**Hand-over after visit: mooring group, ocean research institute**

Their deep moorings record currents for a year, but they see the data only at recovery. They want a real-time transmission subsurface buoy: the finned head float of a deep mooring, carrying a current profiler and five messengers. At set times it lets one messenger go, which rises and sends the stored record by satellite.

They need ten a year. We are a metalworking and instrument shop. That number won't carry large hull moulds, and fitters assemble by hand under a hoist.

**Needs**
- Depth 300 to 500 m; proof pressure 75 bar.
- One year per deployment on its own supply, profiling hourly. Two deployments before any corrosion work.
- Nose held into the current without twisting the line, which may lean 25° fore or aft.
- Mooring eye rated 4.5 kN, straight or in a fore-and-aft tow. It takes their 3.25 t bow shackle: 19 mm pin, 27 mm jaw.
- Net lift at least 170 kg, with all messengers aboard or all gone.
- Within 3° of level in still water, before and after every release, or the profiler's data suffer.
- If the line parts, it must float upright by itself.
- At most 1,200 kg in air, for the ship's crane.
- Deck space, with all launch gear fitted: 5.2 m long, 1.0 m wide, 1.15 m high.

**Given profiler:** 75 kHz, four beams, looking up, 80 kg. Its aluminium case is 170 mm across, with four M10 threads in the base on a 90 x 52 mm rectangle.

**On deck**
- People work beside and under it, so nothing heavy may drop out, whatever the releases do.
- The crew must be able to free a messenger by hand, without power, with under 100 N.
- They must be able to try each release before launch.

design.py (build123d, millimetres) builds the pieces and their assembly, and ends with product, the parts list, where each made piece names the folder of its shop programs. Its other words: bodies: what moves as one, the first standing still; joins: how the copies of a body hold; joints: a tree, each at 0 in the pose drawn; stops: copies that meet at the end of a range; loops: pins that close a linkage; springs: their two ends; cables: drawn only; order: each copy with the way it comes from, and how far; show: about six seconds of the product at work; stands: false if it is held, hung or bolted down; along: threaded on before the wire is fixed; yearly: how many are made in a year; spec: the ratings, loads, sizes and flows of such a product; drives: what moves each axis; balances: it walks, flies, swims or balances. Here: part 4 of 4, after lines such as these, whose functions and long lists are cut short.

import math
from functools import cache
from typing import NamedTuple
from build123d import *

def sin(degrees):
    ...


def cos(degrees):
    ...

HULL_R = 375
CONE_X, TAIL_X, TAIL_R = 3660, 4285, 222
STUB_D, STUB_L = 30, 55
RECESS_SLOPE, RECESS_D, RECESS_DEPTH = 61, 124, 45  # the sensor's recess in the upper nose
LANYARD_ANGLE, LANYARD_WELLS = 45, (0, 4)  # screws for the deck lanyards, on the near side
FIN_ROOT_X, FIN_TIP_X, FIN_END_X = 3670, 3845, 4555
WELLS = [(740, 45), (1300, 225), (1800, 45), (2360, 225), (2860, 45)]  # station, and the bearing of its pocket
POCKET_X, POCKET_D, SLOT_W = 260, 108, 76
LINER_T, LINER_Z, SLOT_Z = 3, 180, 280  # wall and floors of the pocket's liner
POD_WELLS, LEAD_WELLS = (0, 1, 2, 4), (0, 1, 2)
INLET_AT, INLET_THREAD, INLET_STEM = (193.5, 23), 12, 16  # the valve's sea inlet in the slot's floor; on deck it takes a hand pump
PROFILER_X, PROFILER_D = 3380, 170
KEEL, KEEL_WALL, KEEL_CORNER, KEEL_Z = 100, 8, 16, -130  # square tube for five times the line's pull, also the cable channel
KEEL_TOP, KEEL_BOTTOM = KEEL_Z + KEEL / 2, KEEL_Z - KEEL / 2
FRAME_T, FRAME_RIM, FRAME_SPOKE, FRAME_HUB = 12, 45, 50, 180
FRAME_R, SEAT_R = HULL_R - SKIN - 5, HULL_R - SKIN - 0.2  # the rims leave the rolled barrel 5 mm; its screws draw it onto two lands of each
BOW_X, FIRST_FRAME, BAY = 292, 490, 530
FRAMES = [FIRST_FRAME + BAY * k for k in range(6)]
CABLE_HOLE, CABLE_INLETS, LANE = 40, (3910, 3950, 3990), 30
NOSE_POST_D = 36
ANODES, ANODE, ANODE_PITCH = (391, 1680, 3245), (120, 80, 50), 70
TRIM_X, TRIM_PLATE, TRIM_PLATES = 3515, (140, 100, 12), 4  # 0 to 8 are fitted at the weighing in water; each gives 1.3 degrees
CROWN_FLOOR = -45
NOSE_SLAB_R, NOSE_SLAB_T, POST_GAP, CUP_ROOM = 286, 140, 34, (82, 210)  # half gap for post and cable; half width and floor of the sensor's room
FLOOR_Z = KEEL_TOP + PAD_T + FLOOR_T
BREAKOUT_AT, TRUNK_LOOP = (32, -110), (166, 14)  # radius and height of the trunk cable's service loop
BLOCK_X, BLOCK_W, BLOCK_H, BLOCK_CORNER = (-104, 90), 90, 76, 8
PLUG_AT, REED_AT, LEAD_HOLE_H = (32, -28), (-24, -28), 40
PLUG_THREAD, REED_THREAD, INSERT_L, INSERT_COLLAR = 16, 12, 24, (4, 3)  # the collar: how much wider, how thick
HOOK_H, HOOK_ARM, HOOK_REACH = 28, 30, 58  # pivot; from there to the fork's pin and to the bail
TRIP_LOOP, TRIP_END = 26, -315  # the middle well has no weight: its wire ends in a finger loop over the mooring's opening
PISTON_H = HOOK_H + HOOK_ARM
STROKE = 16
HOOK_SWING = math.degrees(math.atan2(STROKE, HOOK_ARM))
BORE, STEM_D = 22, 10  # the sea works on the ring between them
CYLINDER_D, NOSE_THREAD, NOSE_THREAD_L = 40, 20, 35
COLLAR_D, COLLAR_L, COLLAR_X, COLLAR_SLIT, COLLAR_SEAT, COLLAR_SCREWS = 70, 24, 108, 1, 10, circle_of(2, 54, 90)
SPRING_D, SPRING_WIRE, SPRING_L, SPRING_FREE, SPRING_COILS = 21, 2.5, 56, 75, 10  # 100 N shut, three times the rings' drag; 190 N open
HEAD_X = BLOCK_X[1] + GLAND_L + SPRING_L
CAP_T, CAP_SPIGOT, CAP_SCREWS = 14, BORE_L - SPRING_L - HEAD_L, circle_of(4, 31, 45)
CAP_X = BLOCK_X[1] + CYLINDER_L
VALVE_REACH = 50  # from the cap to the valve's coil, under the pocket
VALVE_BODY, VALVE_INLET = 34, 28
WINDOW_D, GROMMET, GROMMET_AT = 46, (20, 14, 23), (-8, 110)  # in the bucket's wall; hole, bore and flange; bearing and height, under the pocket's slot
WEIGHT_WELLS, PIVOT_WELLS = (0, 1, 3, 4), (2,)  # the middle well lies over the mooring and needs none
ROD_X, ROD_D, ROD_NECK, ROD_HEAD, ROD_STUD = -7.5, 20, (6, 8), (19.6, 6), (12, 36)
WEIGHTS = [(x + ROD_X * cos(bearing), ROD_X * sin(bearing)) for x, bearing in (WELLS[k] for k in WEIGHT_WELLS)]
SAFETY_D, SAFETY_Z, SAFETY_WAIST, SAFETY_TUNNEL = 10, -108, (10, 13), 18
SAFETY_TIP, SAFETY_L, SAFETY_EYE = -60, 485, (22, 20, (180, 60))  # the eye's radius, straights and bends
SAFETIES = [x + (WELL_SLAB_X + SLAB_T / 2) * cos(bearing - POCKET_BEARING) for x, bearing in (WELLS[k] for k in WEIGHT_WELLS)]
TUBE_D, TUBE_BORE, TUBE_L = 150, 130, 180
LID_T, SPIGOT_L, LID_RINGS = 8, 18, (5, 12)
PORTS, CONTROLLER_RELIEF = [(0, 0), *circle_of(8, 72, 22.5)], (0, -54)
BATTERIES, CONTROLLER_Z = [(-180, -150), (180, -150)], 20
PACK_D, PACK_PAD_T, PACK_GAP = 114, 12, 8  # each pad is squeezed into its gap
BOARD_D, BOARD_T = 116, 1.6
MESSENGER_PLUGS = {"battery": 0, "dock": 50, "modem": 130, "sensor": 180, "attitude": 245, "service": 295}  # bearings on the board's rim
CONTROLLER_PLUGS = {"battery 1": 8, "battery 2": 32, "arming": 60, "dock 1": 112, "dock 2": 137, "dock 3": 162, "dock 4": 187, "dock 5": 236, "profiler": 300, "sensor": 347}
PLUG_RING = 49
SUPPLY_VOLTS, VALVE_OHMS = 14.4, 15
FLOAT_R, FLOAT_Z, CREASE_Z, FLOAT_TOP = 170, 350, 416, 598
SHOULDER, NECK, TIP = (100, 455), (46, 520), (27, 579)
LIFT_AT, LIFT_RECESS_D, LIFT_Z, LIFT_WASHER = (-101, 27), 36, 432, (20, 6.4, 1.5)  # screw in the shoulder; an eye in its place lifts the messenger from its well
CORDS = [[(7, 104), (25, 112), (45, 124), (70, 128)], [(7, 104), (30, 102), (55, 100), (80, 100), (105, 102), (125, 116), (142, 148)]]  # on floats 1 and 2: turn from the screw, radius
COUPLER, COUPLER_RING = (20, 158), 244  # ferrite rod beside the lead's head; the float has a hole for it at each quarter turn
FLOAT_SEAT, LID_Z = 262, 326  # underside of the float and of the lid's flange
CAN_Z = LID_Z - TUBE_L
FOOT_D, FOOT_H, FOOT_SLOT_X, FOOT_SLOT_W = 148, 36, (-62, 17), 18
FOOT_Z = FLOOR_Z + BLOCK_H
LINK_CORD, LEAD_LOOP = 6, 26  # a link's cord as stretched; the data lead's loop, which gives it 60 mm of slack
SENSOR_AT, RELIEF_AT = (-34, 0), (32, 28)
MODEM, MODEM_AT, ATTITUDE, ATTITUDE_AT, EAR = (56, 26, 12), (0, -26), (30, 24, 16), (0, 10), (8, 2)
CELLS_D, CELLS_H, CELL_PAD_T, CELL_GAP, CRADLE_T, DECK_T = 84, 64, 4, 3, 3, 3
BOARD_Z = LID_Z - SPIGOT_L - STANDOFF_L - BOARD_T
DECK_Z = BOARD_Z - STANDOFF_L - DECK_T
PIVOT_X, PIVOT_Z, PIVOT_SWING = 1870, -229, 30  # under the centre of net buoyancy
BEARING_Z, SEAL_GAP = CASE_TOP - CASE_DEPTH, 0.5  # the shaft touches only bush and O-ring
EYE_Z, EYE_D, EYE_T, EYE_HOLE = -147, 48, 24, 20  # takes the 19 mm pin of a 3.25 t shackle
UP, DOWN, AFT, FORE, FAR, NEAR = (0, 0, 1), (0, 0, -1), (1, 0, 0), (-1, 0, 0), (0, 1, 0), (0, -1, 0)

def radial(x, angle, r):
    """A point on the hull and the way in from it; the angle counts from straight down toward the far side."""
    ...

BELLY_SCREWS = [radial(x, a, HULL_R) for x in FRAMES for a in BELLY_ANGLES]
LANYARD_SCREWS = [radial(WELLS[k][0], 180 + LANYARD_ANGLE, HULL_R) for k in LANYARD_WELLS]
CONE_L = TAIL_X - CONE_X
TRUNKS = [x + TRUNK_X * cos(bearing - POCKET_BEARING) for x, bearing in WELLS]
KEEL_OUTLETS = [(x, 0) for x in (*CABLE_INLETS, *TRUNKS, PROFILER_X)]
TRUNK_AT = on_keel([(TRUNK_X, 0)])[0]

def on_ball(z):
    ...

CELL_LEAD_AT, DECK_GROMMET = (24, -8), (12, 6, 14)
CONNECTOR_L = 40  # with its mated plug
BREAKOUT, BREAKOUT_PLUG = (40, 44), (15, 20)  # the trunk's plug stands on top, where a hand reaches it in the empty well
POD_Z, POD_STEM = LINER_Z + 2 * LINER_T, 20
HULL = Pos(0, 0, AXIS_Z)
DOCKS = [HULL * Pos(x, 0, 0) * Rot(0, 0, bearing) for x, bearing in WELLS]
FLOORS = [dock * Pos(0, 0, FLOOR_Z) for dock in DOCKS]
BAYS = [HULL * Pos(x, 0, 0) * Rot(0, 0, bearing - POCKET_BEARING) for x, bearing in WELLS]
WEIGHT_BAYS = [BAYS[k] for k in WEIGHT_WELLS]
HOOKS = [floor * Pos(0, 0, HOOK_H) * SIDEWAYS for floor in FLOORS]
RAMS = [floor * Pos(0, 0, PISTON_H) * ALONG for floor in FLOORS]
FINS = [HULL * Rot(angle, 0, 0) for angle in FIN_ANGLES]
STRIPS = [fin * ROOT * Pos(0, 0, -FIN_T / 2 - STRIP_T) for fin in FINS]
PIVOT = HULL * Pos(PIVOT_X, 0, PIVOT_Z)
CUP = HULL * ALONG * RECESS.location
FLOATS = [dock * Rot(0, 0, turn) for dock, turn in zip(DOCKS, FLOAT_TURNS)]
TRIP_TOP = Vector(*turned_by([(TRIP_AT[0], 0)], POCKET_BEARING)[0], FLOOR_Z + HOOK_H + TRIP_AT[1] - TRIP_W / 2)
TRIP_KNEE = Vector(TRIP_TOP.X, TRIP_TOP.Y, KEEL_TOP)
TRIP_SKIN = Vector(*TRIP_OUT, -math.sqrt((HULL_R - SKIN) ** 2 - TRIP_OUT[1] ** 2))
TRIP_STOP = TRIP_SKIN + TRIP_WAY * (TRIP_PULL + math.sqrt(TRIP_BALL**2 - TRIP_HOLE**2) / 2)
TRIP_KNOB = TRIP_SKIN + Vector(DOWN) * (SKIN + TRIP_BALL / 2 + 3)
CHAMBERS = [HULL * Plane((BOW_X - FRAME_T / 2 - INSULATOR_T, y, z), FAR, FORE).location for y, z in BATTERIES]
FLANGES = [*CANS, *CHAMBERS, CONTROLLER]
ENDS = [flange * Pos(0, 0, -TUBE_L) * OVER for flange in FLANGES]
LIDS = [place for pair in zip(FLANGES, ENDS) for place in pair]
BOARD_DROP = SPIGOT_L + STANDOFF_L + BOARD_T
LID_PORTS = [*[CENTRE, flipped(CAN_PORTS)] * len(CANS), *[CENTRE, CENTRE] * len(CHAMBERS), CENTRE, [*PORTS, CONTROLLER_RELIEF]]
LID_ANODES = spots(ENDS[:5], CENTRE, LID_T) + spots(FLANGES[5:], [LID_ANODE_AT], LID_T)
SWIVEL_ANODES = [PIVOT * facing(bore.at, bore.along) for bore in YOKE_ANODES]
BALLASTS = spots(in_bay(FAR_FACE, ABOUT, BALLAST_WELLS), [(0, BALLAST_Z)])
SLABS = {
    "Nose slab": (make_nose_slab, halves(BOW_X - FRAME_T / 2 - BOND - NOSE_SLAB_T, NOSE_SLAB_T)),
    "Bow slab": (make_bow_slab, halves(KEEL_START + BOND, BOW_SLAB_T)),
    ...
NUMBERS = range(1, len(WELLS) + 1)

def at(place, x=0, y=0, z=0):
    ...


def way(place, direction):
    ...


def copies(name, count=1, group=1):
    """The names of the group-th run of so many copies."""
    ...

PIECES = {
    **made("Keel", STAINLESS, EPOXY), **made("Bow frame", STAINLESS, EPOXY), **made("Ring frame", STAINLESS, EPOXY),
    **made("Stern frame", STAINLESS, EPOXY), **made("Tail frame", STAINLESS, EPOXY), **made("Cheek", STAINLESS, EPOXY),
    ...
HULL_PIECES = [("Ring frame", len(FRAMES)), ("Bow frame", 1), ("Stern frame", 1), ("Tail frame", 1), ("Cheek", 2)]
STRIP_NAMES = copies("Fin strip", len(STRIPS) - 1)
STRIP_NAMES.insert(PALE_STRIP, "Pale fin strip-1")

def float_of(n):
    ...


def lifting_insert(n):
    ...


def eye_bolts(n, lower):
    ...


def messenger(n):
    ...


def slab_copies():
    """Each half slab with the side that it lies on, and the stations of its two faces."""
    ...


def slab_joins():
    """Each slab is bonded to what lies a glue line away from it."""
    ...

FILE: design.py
JOINS = [
    # TIG fillet welds; the frame is proof-loaded, blasted and epoxy-painted before any foam goes on
    *([name, "Keel-1", "weld"] for kind, count in HULL_PIECES for name in copies(kind, count)),
    ["Nose post-1", "Bow frame-1", "weld"],
    *([stud, "Keel-1", "weld"] for stud in copies("Trim stud", 2)),  # by the stud gun
    *([bar, cheek, "weld"] for bar in copies("Stop bar", 2) for cheek in copies("Cheek", 2)),
    *([name, "Tail cone-1", "weld"] for name in STRIP_NAMES),
    *([f"Bucket-{n}", f"Dock floor-{n}", "weld"] for n in NUMBERS),
    # epoxy for the foam, polyurethane for the cup, solvent cement for the PVC; every thread in metal takes locking compound
    *slab_joins(),
    ["Sensor cup-1", "Nose-1", "glue"],
    ["Profiler sleeve-1", "Profiler socket-1", "glue"],
    *(["Profiler collar-1", name, "glue"] for name in ("Profiler sleeve-1", *copies("Profiler slab", 2))),
    *([insert, float_of(n), "glue"] for n in NUMBERS for insert in (*copies("Float insert", 4, n), lifting_insert(n), f"Coupler-{n}")),
    *([sleeve, "Keel-1", "glue"] for sleeve in copies("Rod sleeve", len(WEIGHTS))),
    ["Housing washer-1", "Swivel case-1", "rests"],  # the line's pull holds it on the case's floor
    *([name, "Yoke-1", "press"] for name in copies("Pivot bush", 2)),
    ["Swivel bush-1", "Swivel case-1", "press"],
    *([name, f"Hook-{n}", "press"] for n in NUMBERS for name in copies("Hook bush", 2, n)),
    *([f"Collar anode {half}-{n}", f"Cylinder-{n}", "clamp"] for n in NUMBERS for half in ("top", "bottom")),
    *([f"Magnet-{n}", f"Foot-{n}", "press"] for n in NUMBERS),  # shut in by the reed switch for as long as it is needed
    *([f"Fork pin-{n}", f"Fork-{n}", "press"] for n in NUMBERS),  # a push fit, which the walls of the block's slot keep in
    *([f"{a}-{n}", f"{b}-{n}", "snap"] for n in NUMBERS for a, b in (("Grommet", "Bucket"), ("Trip grommet", "Dock floor"), ("Deck grommet", "Battery deck"))),
    *([name, "Keel-1", "snap"] for name in copies("Pin grommet", len(WEIGHTS))),
    *([f"Lead-{k + 1}", f"Pod-{k + 1}", "press"] for k in LEAD_WELLS),  # a wet-mate plug in its socket
]

EXIT, FALL = 900, 400
JOINTS = [
    {"name": "pivot", "type": "hinge", "on": "hull", "moves": "yoke", "at": at(PIVOT), "axis": FAR, "range": [-PIVOT_SWING, PIVOT_SWING], "holds_by": "load"},
    {"name": "swivel", "type": "hinge", "on": "yoke", "moves": "eye", "at": at(PIVOT, z=BEARING_Z), "axis": UP},
    *({"name": f"release {n}", "type": "slide", "on": "hull", "moves": f"piston {n}", "at": at(ram, z=HEAD_X), "axis": way(ram, DOWN), "range": [0, STROKE]} for n, ram in zip(NUMBERS, RAMS)),
    *({"name": f"hook {n}", "type": "hinge", "on": "hull", "moves": f"hook {n}", "at": at(hook), "axis": way(hook, UP), "range": [0, round(HOOK_SWING, 2)]} for n, hook in zip(NUMBERS, HOOKS)),
    # the hook holds messenger and weight; once it is open, lift and weight take them away
    *({"name": f"exit {n}", "type": "slide", "on": "hull", "moves": f"messenger {n}", "at": at(dock, z=FLOAT_Z), "axis": UP, "range": [0, EXIT],
       "comes_out": True, "after": {f"release {n}": STROKE}, "holds_by": "load"} for n, dock in zip(NUMBERS, DOCKS)),
    *({"name": f"drop {k + 1}", "type": "slide", "on": "hull", "moves": f"weight {k + 1}", "at": at(HULL, *spot, KEEL_Z), "axis": DOWN, "range": [0, FALL],
       "comes_out": True, "after": {f"safety {k + 1}": SAFETY_L, f"release {k + 1}": STROKE}, "holds_by": "load"} for k, spot in zip(WEIGHT_WELLS, WEIGHTS)),
    # a safety pin sticks in its grommet, and is taken away at launch
    *({"name": f"safety {k + 1}", "type": "slide", "on": "hull", "moves": f"safety pin {k + 1}", "at": at(HULL, x, 0, SAFETY_Z), "axis": FAR, "range": [0, SAFETY_L],
       "loose": True} for k, x in zip(WEIGHT_WELLS, SAFETIES)),
]


def put(names, direction, travel, place=Location(), **more):
    return {"put": [names] if isinstance(names, str) else names, "from": way(place, direction), "travel": travel, **more}


def slid_in(name, place, *moves):
    return {"put": [name], "path": [way(place, move) for move in moves]}


def first(name):
    return {"put": [name]}


def group(name, *steps):
    return {"group": name, "steps": list(steps)}


def seals(lid_number):
    """A lid's O-rings: two on its spigot, and one at each port."""
    place, before = LIDS[lid_number - 1], sum(map(len, LID_PORTS[:lid_number - 1]))
    rings = [f"Port ring-{before + k + 1}" for k in range(len(LID_PORTS[lid_number - 1]))]
    return put(copies("Lid ring", 2, lid_number), DOWN, 30, place), put(rings, UP, 10, place)


def closing(n, end_group):
    """The tube slides over what hangs on the flange lid, and the other lid shuts it."""
    flange = FLANGES[n - 1]
    return [put(f"Housing tube-{n}", DOWN, TUBE_L + 10, flange), put(copies("Lid screw", 4, 2 * n - 1), UP, 30, flange),
            *end_group, put(f"@{end_group[-1]['group']}", DOWN, 100, flange), put(copies("Lid screw", 4, 2 * n), DOWN, 30, flange)]


def anode_steps(n):
    return [put(f"Lid anode-{n}", UP, 40, LID_ANODES[n - 1]), put(f"Lid anode screw-{n}", UP, 40, LID_ANODES[n - 1])]


def mounting(n):
    flange = FLANGES[n - 1]
    return [put(copies("Flange bush", 4, n), UP, 20, flange), put(copies("Flange screw", 4, n - len(WELLS)), UP, 30, flange), *anode_steps(n)]

def battery_steps(k):
    n, flange = len(WELLS) + k, CHAMBERS[k - 1]
    end = group(f"blind lid {k}", first(f"Blind lid-{k}"), *seals(2 * n), put(f"Relief valve-{n}", DOWN, 30, flange))
    tube, screws, *rest = closing(n, [end])
    return [
        group(f"battery {k}", first(f"Flange lid-{n}"), *seals(2 * n - 1), put(f"Connector-{n}", UP, 30, flange), tube, screws,
              *(put(name, DOWN, TUBE_L, flange) for name in (f"Pack pad-{2 * k - 1}", f"Pack filler-{k}", f"Main pack-{k}", f"Pack pad-{2 * k}")), *rest,
              put(f"Insulator-{k}", DOWN, TUBE_L + 40, flange)),
        put(f"@battery {k}", UP, 300, flange), *mounting(n)]


def controller_steps():
    n, lid_place = len(FLANGES), ENDS[-1]
    end = group("controller lid", first("Connector lid-1"), *seals(2 * n), put([f"Relief valve-{n}", *(f"Connector-{n + k}" for k in range(len(PORTS)))], UP, 30, lid_place),
                put(copies("Standoff", 3, len(WELLS) + 1), DOWN, 20, lid_place), put("Controller board-1", DOWN, 20, lid_place), put(copies("Board screw", 3), DOWN, 20, lid_place))
    return [
        group("controller", first(f"Flange lid-{n}"), *seals(2 * n - 1), put("Arming plug-1", AFT, 30), *closing(n, [end]), put("Insulator-3", FORE, TUBE_L + 60)),
        put("@controller", AFT, 300), *mounting(n)]


def weight_steps(k):
    """The trip wire is rigged through the empty chute, and the rod is pinned before its weight is hung."""
    return [slid_in(f"Trip stop-{k}", WEIGHT_BAYS[k - 1], (-TRIP_STOP.X, 0, 0), (0, 0, -80)), put(f"Trip knob-{k}", DOWN, 30),
            put(f"Safety pin-{k}", FAR, SAFETY_L), put(f"Drop weight-{k}", DOWN, 200), put(f"Weight nut-{k}", DOWN, 60)]


def dock_steps(n):
    """The trunk cable's free end is led up through the floor as the dock is lowered, laid round the wall and plugged into the breakout."""
    dock, bushes = DOCKS[n - 1], copies("Hook bush", 2, n)
    pod, weight = (wells.index(n - 1) + 1 if n - 1 in wells else 0 for wells in (POD_WELLS, WEIGHT_WELLS))
    return [
        group(
            f"dock {n}", first(f"Dock floor-{n}"), put(f"Bucket-{n}", UP, 30),
            put(f"Trip grommet-{n}", DOWN, 20), put(f"Grommet-{n}", (cos(GROMMET_AT[0]), sin(GROMMET_AT[0]), 0), 20, dock),
            group(
                f"latch {n}", first(f"Hook block-{n}"),
                group(f"lever {n}", first(f"Hook-{n}"), put(bushes[0], NEAR, 20, dock), put(bushes[1], FAR, 20, dock),
                      put(f"Fork-{n}", AFT, 40, dock), put(f"Fork pin-{n}", NEAR, 30, dock)),
                put(f"@lever {n}", UP, 100), put(f"Hook pin-{n}", NEAR, 100, dock), put([f"Dock socket-{n}", f"Reed switch-{n}", *copies("Guide pin", 2, n)], UP, 40),
                *([slid_in(f"Weight rod-{weight}", dock, (-ROD_D / 2, 0, 0), (0, 0, -30))] if weight else [])),
            put(f"@latch {n}", UP, 760), put(copies("Block washer", 4, n), UP, 40), put(copies("Block screw", 4, n), UP, 100), put(f"Breakout-{n}", UP, 500),
            group(f"gland {n}", first(f"Cylinder-{n}"), put(copies("Stem ring", 2, n), FORE, 20, dock)),
            put(f"@gland {n}", AFT, 140, dock), put(f"Piston spring-{n}", AFT, 100, dock),
            slid_in(f"Collar anode bottom-{n}", dock, (0, 0, -CYLINDER_D / 2 - 1), (0, COLLAR_D, 0), (0, 0, 500)),
            put(f"Collar anode top-{n}", UP, 500), put(copies("Collar screw", 2, n), UP, 40),
            group(f"ram {n}", first(f"Piston-{n}"), put(copies("Piston ring", 2, n), AFT, 30, dock)),
            put(f"@ram {n}", AFT, 170, dock),
            group(f"cap {n}", first(f"Cylinder cap-{n}"), put(f"Cap ring-{n}", FORE, 20, dock)),
            put(f"@cap {n}", AFT, 40, dock), put(copies("Cap screw", 4, n), AFT, 30, dock), put(f"Valve ring-{n}", AFT, 10, dock), put(f"Solenoid valve-{n}", AFT, 20, dock),
            put(f"Sump ring-{n}", DOWN, 10), put(f"Sump-{n}", DOWN, 20),
            group(f"liner {n}", first(f"Pocket liner-{n}"), put(f"Inlet-{n}", UP, 100), put(f"Inlet nut-{n}", DOWN, 110)),
            put(f"@liner {n}", AFT, 20, dock), put(copies("Liner screw", 2, n), FORE, 30, dock),
            *([put(f"Pod-{pod}", UP, 200), put(f"Pod nut-{pod}", DOWN, 30)] if pod else []),
            put(f"Dock pad-{n}", DOWN, 20)),
        put(f"@dock {n}", UP, 760), put(copies("Dock screw", 4, n), UP, 30),
        *(weight_steps(weight) if weight else [])]


def messenger_steps(n):
    dock = DOCKS[n - 1]
    bottom = group(f"bottom {n}", first(f"Can bottom-{n}"), *seals(2 * n), put([f"Connector-{n}", f"Can sensor-{n}", f"Relief valve-{n}", *eye_bolts(n, False)], DOWN, 30), *anode_steps(n))
    return [
        group(
            f"messenger {n}", first(f"Flange lid-{n}"), *seals(2 * n - 1), put(f"Antenna-{n}", UP, 30),
            put(f"Modem-{n}", DOWN, 20), put(copies("Modem screw", 2, n), DOWN, 20), put(copies("Standoff", 3, n), DOWN, 20),
            put(f"Messenger board-{n}", DOWN, 20), put(copies("Standoff", 3, n + len(WELLS) + 1), DOWN, 20),
            group(f"deck {n}", first(f"Battery deck-{n}"), put(f"Deck grommet-{n}", UP, 20), put(f"Attitude sensor-{n}", UP, 20), put(copies("Attitude screw", 2, n), UP, 20)),
            put(f"@deck {n}", DOWN, 40),
            group(f"cells {n}", first(f"Battery cradle-{n}"), put(f"Messenger pack-{n}", UP, 80), put(f"Cell pad-{n}", UP, 20)),
            put(f"@cells {n}", DOWN, 20), put(copies("Cradle screw", 3, n), DOWN, 30),
            group(f"can {n}", first(f"Housing tube-{n}"), bottom, put(f"@bottom {n}", DOWN, 100), put(copies("Lid screw", 4, 2 * n), DOWN, 30)),
            put(f"@can {n}", DOWN, TUBE_L + 10), put(copies("Lid screw", 4, 2 * n - 1), UP, 30),  # its two leads reach out of the tube and are plugged in first
            group(f"onion {n}", first(float_of(n)), put([*copies("Float insert", 4, n), f"Coupler-{n}"], DOWN, 170),
                  *(put(name, UP, 60) for name in (lifting_insert(n), f"Shoulder washer-{n}", f"Lifting screw-{n}"))),
            put(f"@onion {n}", UP, 320), put(copies("Flange bush", 4, n), DOWN, 30), put(copies("Float screw", 4, n), DOWN, 30),
            group(f"foot {n}", first(f"Foot-{n}"), put(f"Bail-{n}", NEAR, 130, dock), put(f"Magnet-{n}", DOWN, 20),
                  put(f"Foot plug-{n}", DOWN, 60), put([f"Plug nut-{n}", *eye_bolts(n, True), *copies("Foot post", 3, n)], UP, 60)),
            put(f"@foot {n}", DOWN, 60), {"put": copies("Rubber link", 2, n), "in_place": "threaded"}),
        put(f"@messenger {n}", UP, 620)]  # its bail swings the hook aside against the spring, and the hook snaps back over it


def fin_steps(k):
    fin = FINS[k - 1]
    return [put(f"Fin-{k}", UP, 30, fin), put(f"Fin clamp-{k}", UP, 30, fin), put(copies("Fin bolt", 6, k), UP, 50, fin), put(copies("Fin nut", 6, k), DOWN, 25, fin)]


def slab_steps():
    for name in SLABS:
        for side, direction in ((1, FAR), (-1, NEAR)):
            yield put([copy for copy, on, _, _ in slab_copies() if copy.startswith(name) and on == side], direction, 400)


ORDER = [
    first("Keel-1"),
    put(copies("Ring frame", len(FRAMES)), FORE, FRAMES[-1]), put("Stern frame-1", AFT, CONE_L + 20),
    put("Bow frame-1", FORE, 20), put("Tail frame-1", AFT, 20), put("Nose post-1", FORE, 20),
    put(copies("Cheek", 2), DOWN, 200), put(copies("Stop bar", 2), NEAR, 120), put(copies("Trim stud", 2), DOWN, 20),
    group("yoke", first("Yoke-1"), put("Pivot bush-1", NEAR, 30), put("Pivot bush-2", FAR, 30), put("Yoke ring-1", DOWN, 20),
          *(put(f"{name}-{n}", UP, 40, place) for n, place in enumerate(SWIVEL_ANODES, 1) for name in ("Swivel anode", "Swivel anode screw"))),
    put("@yoke", DOWN, 200), put("Pivot pin-1", FAR, 130), put("Pivot washer-1", NEAR, 30), put("Pivot nut-1", NEAR, 30),
    put(copies("Keel grommet", len(KEEL_OUTLETS)), UP, 20), put(f"Keel grommet-{len(KEEL_OUTLETS) + 1}", DOWN, 20), put(copies("Rod sleeve", len(WEIGHTS)), UP, 120),
    put(copies("Pin grommet", len(WEIGHTS)), NEAR, 20),
    group("profiler well", first("Profiler socket-1"), put("Profiler sleeve-1", UP, 40)), put("@profiler well", UP, 40),
    *(step for n, place in enumerate(BALLASTS, 1) for step in (put(f"Ballast-{n}", UP, 30, place), put(copies("Ballast screw", 2, n), DOWN, 50, place))),
    *slab_steps(), put("Profiler collar-1", UP, 80),
    *battery_steps(1), *battery_steps(2), *controller_steps(),
    slid_in("Barrel-1", HULL, (FRAME_T, 0, 0), (0, 0, (FRAME_R - SEAT_R) / 2), (TAIL_X, 0, 0)),  # it travels clear of the lands, and is lifted onto them at the end
    *(put(copies(name, len(BELLY_SCREWS))[k::2], -Vector(BELLY_SCREWS[k][1]), 25) for name in ("Belly washer", "Belly screw") for k in range(2)),
    put(copies("Lanyard screw", 2), -Vector(LANYARD_SCREWS[0][1]), 20),
    group("nose", first("Nose-1"), put("Sensor cup-1", DOWN, 20, CUP), put("Nose sensor-1", UP, 80, CUP), put("Sensor nut-1", DOWN, 30, CUP)),
    put("@nose", FORE, 320), put("Nose stub-1", FORE, 40),
    group("tail", first("Tail cone-1"), *(put(name, FAR, 20, strip) for name, strip in zip(STRIP_NAMES, STRIPS)), *(step for k in range(1, 5) for step in fin_steps(k))),
    put("@tail", AFT, CONE_L + 80), put("Tail plate-1", AFT, 320), put(copies("Tail spacer", 8), AFT, 30), put(copies("Tail washer", 8), AFT, 10), put(copies("Tail screw", 8), AFT, 50),
    group("swivel", first("Swivel case-1"), put("Swivel bush-1", UP, 60), group("eye", first("Swivel eye-1"), put("Shaft ring-1", UP, 60)), put("@eye", DOWN, 80),
          put(["Housing washer-1", "Bearing balls-1", "Shaft washer-1"], UP, 60),
          put("Swivel nut-1", UP, 50), put("Set screw-1", AFT, 30), put("Oil plug-1", AFT, 20), put("Compensator-1", FORE, 20)),
    put("@swivel", DOWN, 140), put(copies("Case screw", 4), DOWN, 100),
    *(step for n in NUMBERS for step in dock_steps(n)),
    put(copies("Anode", len(ANODES)), DOWN, 240), put(copies("Anode screw", 2 * len(ANODES)), DOWN, 240),
    put(["Profiler case-1", "Profiler head-1", *copies("Profiler face", 4), *copies("Profiler screw", 8), *copies("Rim screw", 16), *copies("Profiler anode", 4)], UP, 500),
    put(copies("Profiler bush", 4), DOWN, 320), put("Profiler pad-1", DOWN, 240), put("Profiler plate-1", DOWN, 240), put(copies("Profiler bolt", 4), DOWN, 360),
    *(put(name, DOWN, 240) for name in copies("Trim plate", TRIM_PLATES)), put(copies("Trim washer", 2), DOWN, 240), put(copies("Trim nut", 2), DOWN, 240),
    *(step for n in NUMBERS for step in messenger_steps(n)),
    *(put([f"Lead-{k + 1}", f"Lead head-{k + 1}"], UP, 40) for k in LEAD_WELLS),
]


def cable(d, body, place, *points, finish="black rubber", start=None):
    """A cable along straight runs, with round bends between them; it may start on another body."""
    points = [Vector(at(place, *p)) for p in points]
    runs = [b - a for a, b in zip(points, points[1:])]
    stops = [(points[0], runs[0])]
    room = [run.length * (0.95 if k in (0, len(runs) - 1) else 0.49) for k, run in enumerate(runs)]
    for k, (corner, before, after) in enumerate(zip(points[1:], runs, runs[1:])):
        reach = min(3.2 * d, room[k], room[k + 1])
        stops += [(corner - before.normalized() * reach, before), (corner + after.normalized() * reach, after)]
    stops.append((points[-1], runs[-1]))
    bodies = [start or body] + [body] * len(stops)
    return {"d": d, "finish": finish, "through": [[on, [round(v, 2) for v in p], [round(v, 4) for v in run.normalized()]] for on, (p, run) in zip(bodies, stops)]}


def in_hull(place, x=0, y=0, z=0):
    return at(HULL.inverse() * place, x, y, z)


def on_ring(bearing, r=PLUG_RING):
    return r * cos(bearing), r * sin(bearing)


def coil(r, bearing, sweep, z0, z1):
    """Spare cable, laid round the axis."""
    steps = round(sweep / 30)
    return [(*on_ring(bearing + sweep * k / steps, r), z0 + (z1 - z0) * k / steps) for k in range(steps + 1)]


def trunk(n, y, z):
    """From a lane in the keel up into a dock, and 0.9 m round its floor to the breakout: enough to lift the dock out."""
    (r, low), top = TRUNK_LOOP, BREAKOUT[1] + BREAKOUT_PLUG[1]
    inside = [(*TRUNK_AT, low), *coil(r, -20, 240, low, low), (*on_ring(255, 140), top + 30), (*BREAKOUT_AT, top + 30), (*BREAKOUT_AT, top)]
    return [(TRUNKS[n - 1] + 60, y, z), (TRUNKS[n - 1], 0, z), *(in_hull(FLOORS[n - 1], *p) for p in inside)]


def profiler_bight(z):
    """0.7 m hang under the keel: the profiler is plugged in over its sleeve, and the slack is drawn down as it is lowered."""
    return [(PROFILER_X + x, 0, h) for x, h in ((5, z), (5, -330), (-200, -330), (-200, -275), (-5, -275), (-5, KEEL_Z + 10), (0, KEEL_TOP - 15), (0, KEEL_TOP))]


def harness():
    """Nine cables leave the controller, drop into the keel by threes, and run forward in three layers, beside the rods' sleeves."""
    front, beside = BOW_X - 130, (NOSE_POST_D / 2 + POST_GAP) / 2
    dock = lambda n: lambda y, z: trunk(n, y, z)
    battery = lambda k: lambda y, z: [(BOW_X + 80, y, z), (BOW_X + 20, y - LANE, z), (front, y - LANE, z), (front, *BATTERIES[k]), in_hull(CHAMBERS[k], z=LID_T + CONNECTOR_L)]
    sensor = lambda y, z: [(BOW_X + 80, y, z), (BOW_X + 20, y - LANE, z), (front + 60, y - LANE, z), (front + 60, beside, CROWN_FLOOR), (front + 60, beside, 120), in_hull(CUP, z=-RECESS_DEPTH - POD_STEM - 50), in_hull(CUP, z=-RECESS_DEPTH - POD_STEM)]
    layers = [(dock(5), None, dock(4)), (dock(3), dock(2), dock(1)), (battery(0), sensor, battery(1))]
    plugs = sorted((in_hull(ENDS[-1], x, y, LID_T + CONNECTOR_L) for x, y in PORTS), key=lambda p: -p[2])
    for k, (inlet, layer) in enumerate(zip(CABLE_INLETS, layers)):
        z = KEEL_Z + 4 - 14 * k
        for plug, y, end in zip(sorted(plugs[3 * k:3 * k + 3], key=lambda p: p[1]), (-7.5, 0, 7.5), layer):
            onward = [(PROFILER_X - 80, y, z), (PROFILER_X - 200, y + LANE, z), *end(y + LANE, z)] if end else profiler_bight(z)
            yield cable(7, "hull", HULL, plug, (inlet, plug[1], plug[2]), (inlet, y, KEEL_TOP + 12), (inlet, y, z), *onward)


def dock_cables(n):
    """Outside the bucket, leads and hose stay under the pocket's liner, so the wired dock passes its keyhole in the skin."""
    floor, (x, y), r = FLOORS[n - 1], BREAKOUT_AT, BREAKOUT[0] / 2
    bearing, high = GROMMET_AT
    valve = CAP_X + CAP_T + VALVE_REACH
    yield cable(3, "hull", floor, (x, y + r, LEAD_HOLE_H), (*PLUG_AT, LEAD_HOLE_H), (*PLUG_AT, BLOCK_H - INSERT_L))
    yield cable(3, "hull", floor, (x - r, y, 30), (REED_AT[0], y + 16, LEAD_HOLE_H), (*REED_AT, LEAD_HOLE_H), (*REED_AT, BLOCK_H - INSERT_L))
    outward = lambda dy, dz, far: [(x + 10, y + dy, BREAKOUT[1]), (x + 10, y + dy, high + dz), (*on_ring(bearing, 150), high + dz), (*on_ring(bearing, far), high + dz)]
    yield cable(5, "hull", floor, *outward(-8, -3, 220), (*on_ring(bearing, 220), 175), (valve, 0, 175), (valve, 0, PISTON_H + 91))
    if n - 1 in POD_WELLS:
        yield cable(5, "hull", floor, *outward(8, 3, 204), (*on_ring(bearing, 204), 195), (POCKET_X, 0, 195), (POCKET_X, 0, POD_Z - POD_STEM - FLOOR_Z))
    # the hose from the inlet to the valve, and the hook's trip wire
    yield cable(6, "hull", floor, (valve + VALVE_INLET, 0, PISTON_H + 7), (valve + VALVE_INLET, 0, 160), (250, 45, 190), (*INLET_AT, 225), (*INLET_AT, SLOT_Z - INLET_STEM - FLOOR_Z))
    u, v, _ = TRIP_TOP
    loop = [(u, v, TRIP_END), (u + TRIP_LOOP, v, TRIP_END), (u + TRIP_LOOP, v, TRIP_END + TRIP_LOOP), (u + 2, v, TRIP_END + 2 * TRIP_LOOP)]
    yield cable(2, "hull", BAYS[n - 1], TRIP_TOP, *([TRIP_KNEE, TRIP_SKIN, TRIP_KNOB] if n - 1 in WEIGHT_WELLS else loop), finish="red plastic", start=f"hook {n}")


def pick_up_cord(n):
    """Tied under the lifting screw, it lies round the float's shoulder and goes up with it."""
    bearing, slope = math.degrees(math.atan2(LIFT_AT[1], LIFT_AT[0])), (SHOULDER[1] - CREASE_Z) / (on_ball(CREASE_Z)[0] - SHOULDER[0])
    lying = [(*on_ring(bearing - turn, r), SHOULDER[1] + 4 - (r - SHOULDER[0]) * slope) for turn, r in CORDS[n - 1]]
    return cable(3, f"messenger {n}", FLOATS[n - 1], (*on_ring(bearing - 4, math.hypot(*LIFT_AT)), LIFT_Z + 4), *lying, finish="#3a2a30 rubber")


def messenger_cables(n):
    dock, body, top = DOCKS[n - 1], f"messenger {n}", BOARD_Z + BOARD_T
    gap, under_lid, tails = (BOARD_D + TUBE_BORE) / 4, LID_Z - SPIGOT_L, CAN_Z - LID_T + 20
    wire = lambda *points, finish="red plastic": cable(2, body, dock, *points, finish=finish)

    def down_from(plug, z):
        bearing = MESSENGER_PLUGS[plug]
        return [(*on_ring(bearing, r), h) for r, h in ((PLUG_RING, top), (PLUG_RING, top + 16), (gap, top + 16), (gap, z))]

    yield wire(*down_from("battery", DECK_Z + 16), (*CELL_LEAD_AT, DECK_Z + 16), (*CELL_LEAD_AT, DECK_Z - CELL_GAP))
    yield wire(*down_from("attitude", DECK_Z + 12), (0, -32, DECK_Z + 12), (0, ATTITUDE_AT[1] - ATTITUDE[1] / 2, DECK_Z + 12), finish="grey plastic")
    for plug, port, r, z in (("dock", PLUG_AT, 57, DECK_Z - 20), ("sensor", SENSOR_AT, 51, DECK_Z - 45)):  # a turn of slack round the cradle
        bearing, floor = MESSENGER_PLUGS[plug], CAN_Z + SPIGOT_L + 5
        yield wire(*down_from(plug, z), *coil(r, bearing + 30, 300, z - 3, z - 15), (*on_ring(bearing, r), floor), (*port, floor), (*port, tails), finish="grey plastic")
    side, plug = MODEM_AT[1] + MODEM[1] / 2, on_ring(MESSENGER_PLUGS["modem"])
    yield wire((*plug, top), (*plug, under_lid - 7), (-18, 10, under_lid - 7), (-18, side, under_lid - 7), finish="grey plastic")
    yield wire((0, 0, LID_Z + LID_T - 20), (0, 0, under_lid - 7), (0, side, under_lid - 7), finish="brown plastic")
    (x, y), high, low = PLUG_AT, CAN_Z - LID_T - CONNECTOR_L, FOOT_Z + FOOT_H + 16
    upper, lower = high - LEAD_LOOP / 2, low + LEAD_LOOP / 2
    loop = [(x + a * LEAD_LOOP, y - b * LEAD_LOOP, upper + (lower - upper) * k / 4) for k, (a, b) in enumerate([(0, 0), (1, 0), (1, 1), (0, 1), (0, 0)])]
    yield cable(4, body, dock, (x, y, high), *loop, (x, y, low))
    yield cable(3, body, dock, (COUPLER_RING / 2, 0, FLOAT_SEAT - 4), (COUPLER_RING / 2, 0, FLOAT_SEAT - 25), (TUBE_D / 2, y, CAN_Z + 50), (TUBE_D / 2, y, high + 18), (x + 8, y, high + 18))
    if n <= len(CORDS):
        yield pick_up_cord(n)


def housing_cables():
    """A lead that crosses a housing has a turn of slack, so that it is plugged in before the lid is shut."""
    tail, top, middle = LID_T - 20, BOARD_T - BOARD_DROP, -SPIGOT_L - PACK_GAP / 2
    for chamber in CHAMBERS:
        yield cable(2, "hull", chamber, (0, 0, tail), (0, 0, middle), *coil(28, 0, 300, middle, middle), (8, -10, middle), (8, -10, -SPIGOT_L - PACK_GAP), finish="red plastic")
    plugs = [bearing for name, bearing in CONTROLLER_PLUGS.items() if name != "arming"]
    for port, bearing in zip([*PORTS[1:], PORTS[0]], plugs):
        yield cable(2, "hull", ENDS[-1], (*port, tail), (*port, -SPIGOT_L - 8), (*on_ring(bearing), top + 14), (*on_ring(bearing), top), finish="grey plastic")
    bearing, gap, far = CONTROLLER_PLUGS["arming"], (BOARD_D + TUBE_BORE) / 4, SPIGOT_L + 20 - TUBE_L
    yield cable(2, "hull", ENDS[-1], (*on_ring(bearing), top), (*on_ring(bearing), top + 16), (*on_ring(bearing, gap), top + 16), (*on_ring(bearing, gap), far + 30), *coil(PLUG_RING, bearing + 30, 330, far + 25, far), (0, 0, far), (0, 0, -tail - TUBE_L), finish="red plastic")


def lanyard():
    """A deck cord that lies from its screw up the hull against the first float; it is not tied to it."""
    x = WELLS[0][0]
    return cable(5, "hull", HULL, radial(x, 180 + LANYARD_ANGLE, HULL_R + 5)[0], radial(x - 35, 211, HULL_R + 8)[0], (x - 78, -160, FLOAT_Z + 30), (x - 84, -152, CREASE_Z), finish="#3a2a30 rubber")


SEA = 3, 5  # MPa at 300 and 500 m
PISTON_AREA = math.pi * (BORE**2 - STEM_D**2) / 4
PISTON_LOSS = 320  # N at the stroke's end: spring 190, shut-in air 20, rings under pressure 110


def swing_show():
    turns = [1, 4, 2, 3, 5]
    yield {"move": {f"safety {k + 1}": SAFETY_L for k in WEIGHT_WELLS}, "seconds": 0.5}
    yield {"move": {"pivot": PIVOT_SWING, "swivel": 180}, "seconds": 0.7}
    yield {"move": {"pivot": -PIVOT_SWING / 2, "swivel": 360, f"release {turns[0]}": STROKE}, "seconds": 0.7}
    for n, following in zip(turns, [*turns[1:], None]):
        drop = {f"drop {n}": FALL} if n - 1 in WEIGHT_WELLS else {}
        yield {"move": {f"exit {n}": EXIT, **drop, **({f"release {following}": STROKE} if following else {"pivot": 0})}, "seconds": 1}


product = {
    "name": "Real-time transmission subsurface buoy",
    "yearly": 10,
    "pieces": PIECES,
    "bodies": {
        "hull": ["Keel-1"],
        "yoke": ["Yoke-1", *copies("Pivot bush", 2), "Yoke ring-1", "Swivel case-1", "Swivel bush-1", "Housing washer-1", "Bearing balls-1", "Oil plug-1", "Compensator-1", *copies("Case screw", 4),
                 *copies("Swivel anode", 2), *copies("Swivel anode screw", 2)],
        "eye": ["Swivel eye-1", "Shaft ring-1", "Shaft washer-1", "Swivel nut-1", "Set screw-1"],
        **{f"piston {n}": [f"Piston-{n}", *copies("Piston ring", 2, n), f"Fork-{n}", f"Fork pin-{n}"] for n in NUMBERS},
        **{f"hook {n}": [f"Hook-{n}", *copies("Hook bush", 2, n)] for n in NUMBERS},
        **{f"messenger {n}": messenger(n) for n in NUMBERS},
        **{f"weight {k + 1}": [f"Weight rod-{n}", f"Drop weight-{n}", f"Weight nut-{n}"] for n, k in enumerate(WEIGHT_WELLS, 1)},
        **{f"safety pin {k + 1}": [f"Safety pin-{n}"] for n, k in enumerate(WEIGHT_WELLS, 1)},
    },
    "joins": JOINS,
    "joints": JOINTS,
    "loops": [{"type": "slot", "between": [f"hook {n}", f"piston {n}"], "at": at(hook, y=HOOK_ARM), "axis": way(hook, UP), "along": UP} for n, hook in zip(NUMBERS, HOOKS)],
    "stops": [
        {"joint": "pivot", "at": -PIVOT_SWING, "between": ["Swivel case-1", "Stop bar-1"]},
        {"joint": "pivot", "at": PIVOT_SWING, "between": ["Swivel case-1", "Stop bar-2"]},
        *({"joint": f"release {n}", "at": end, "between": [f"Piston-{n}", f"{stop}-{n}"]} for n in NUMBERS for end, stop in ((0, "Cylinder cap"), (STROKE, "Cylinder"))),
    ],
    "springs": [{"copy": f"Piston spring-{n}", "from": ["hull", at(ram, z=HEAD_X - SPRING_L)], "to": [f"piston {n}", at(ram, z=HEAD_X)]} for n, ram in zip(NUMBERS, RAMS)],
    # The valve lets the sea in behind the piston; the force is that of the sea on its ring area, less its own losses.
    "drives": [{"joint": f"release {n}", "by": [f"Cylinder-{n}", f"Piston-{n}"], "rated": round(SEA[0] * PISTON_AREA - PISTON_LOSS), "peak": round(SEA[1] * PISTON_AREA - PISTON_LOSS), "speed": STROKE} for n in NUMBERS],
    # Supply: two packs of 14.4 V, 52 Ah, fused, joined by diodes on the controller board; 2 A at most.
    #   The arming plug in the tail is main switch and stop circuit: one link feeds logger and ports, the other the valves.
    #   A deck cable in its place feeds the logger alone and carries RS-485, to set the times and read the record.
    #   14.4 V ports, each with its own switch and fuse: profiler (0.5 A, 45 s an hour), nose sensor (24 mA, 1 min an hour),
    #   five docks (36 mA each, 5 min a day; off for good before the messenger leaves). With the logger's 0.5 mA: 68 of 104 Ah a year.
    #   14.4 V armed: live only during a release, and fused for each valve; 0.9 A, one at a time, for a fixed 3 s.
    #   The reed switch only confirms, and does not end the pulse: the messenger leaves early in the stroke, its weight late.
    #   3.3 V: regulator behind a fuse of its own, 0.1 A, for microcontroller, clock, store and the RS-485 line.
    # Each dock: one trunk cable in the keel to its breakout, and from there to the valve (low-side switch with flyback
    #   diode), the reed switch (input), the foot's socket and the pod (RS-485, through resistors, so that a short stays in its branch).
    # Each messenger: own pack of 14.4 V, 13 Ah; 5 V, 0.4 A, switched apart for modem and receiver; 3.3 V for
    #   microcontroller and store; switched 3.3 V for attitude and pressure sensors; RS-485 to the dock through the foot's plug.
    #   In the dock converter and sensors are off and its line receiver sleeps: about 0.3 mA, or 3 Ah a year.
    # Where a lead is plugged into the pod, its head and the coupler in the float's shoulder are a second data link, without contacts.
    "cables": [*harness(), *(c for n in NUMBERS for c in (*dock_cables(n), *messenger_cables(n))), *housing_cables(), lanyard()],
    "order": ORDER,
    "show": list(swing_show()),
    "balances": True,  # it floats, moored by its eye
    "stands": False,
    "spec": {
        "grams": 900000,
        "size": [STUB_L + FIN_END_X, None, None],
        "volts": SUPPLY_VOLTS,
        "ip": 68,
        # the eye is rated for the net lift and as much again for launch, tow and surge
        "loads": [{"on": "Swivel eye-1", "newtons": 4500, "way": DOWN, "at": at(PIVOT, z=EYE_Z)}, {"in": "Cylinder-1", "bar": 75}],
        "work": [{"drive": "release 1", "by": "fluid", "out": "hook 1", "travel": round(HOOK_SWING), "newtons": 3000, "rated": round(SEA[0] * PISTON_AREA - PISTON_LOSS)}],
    },
}
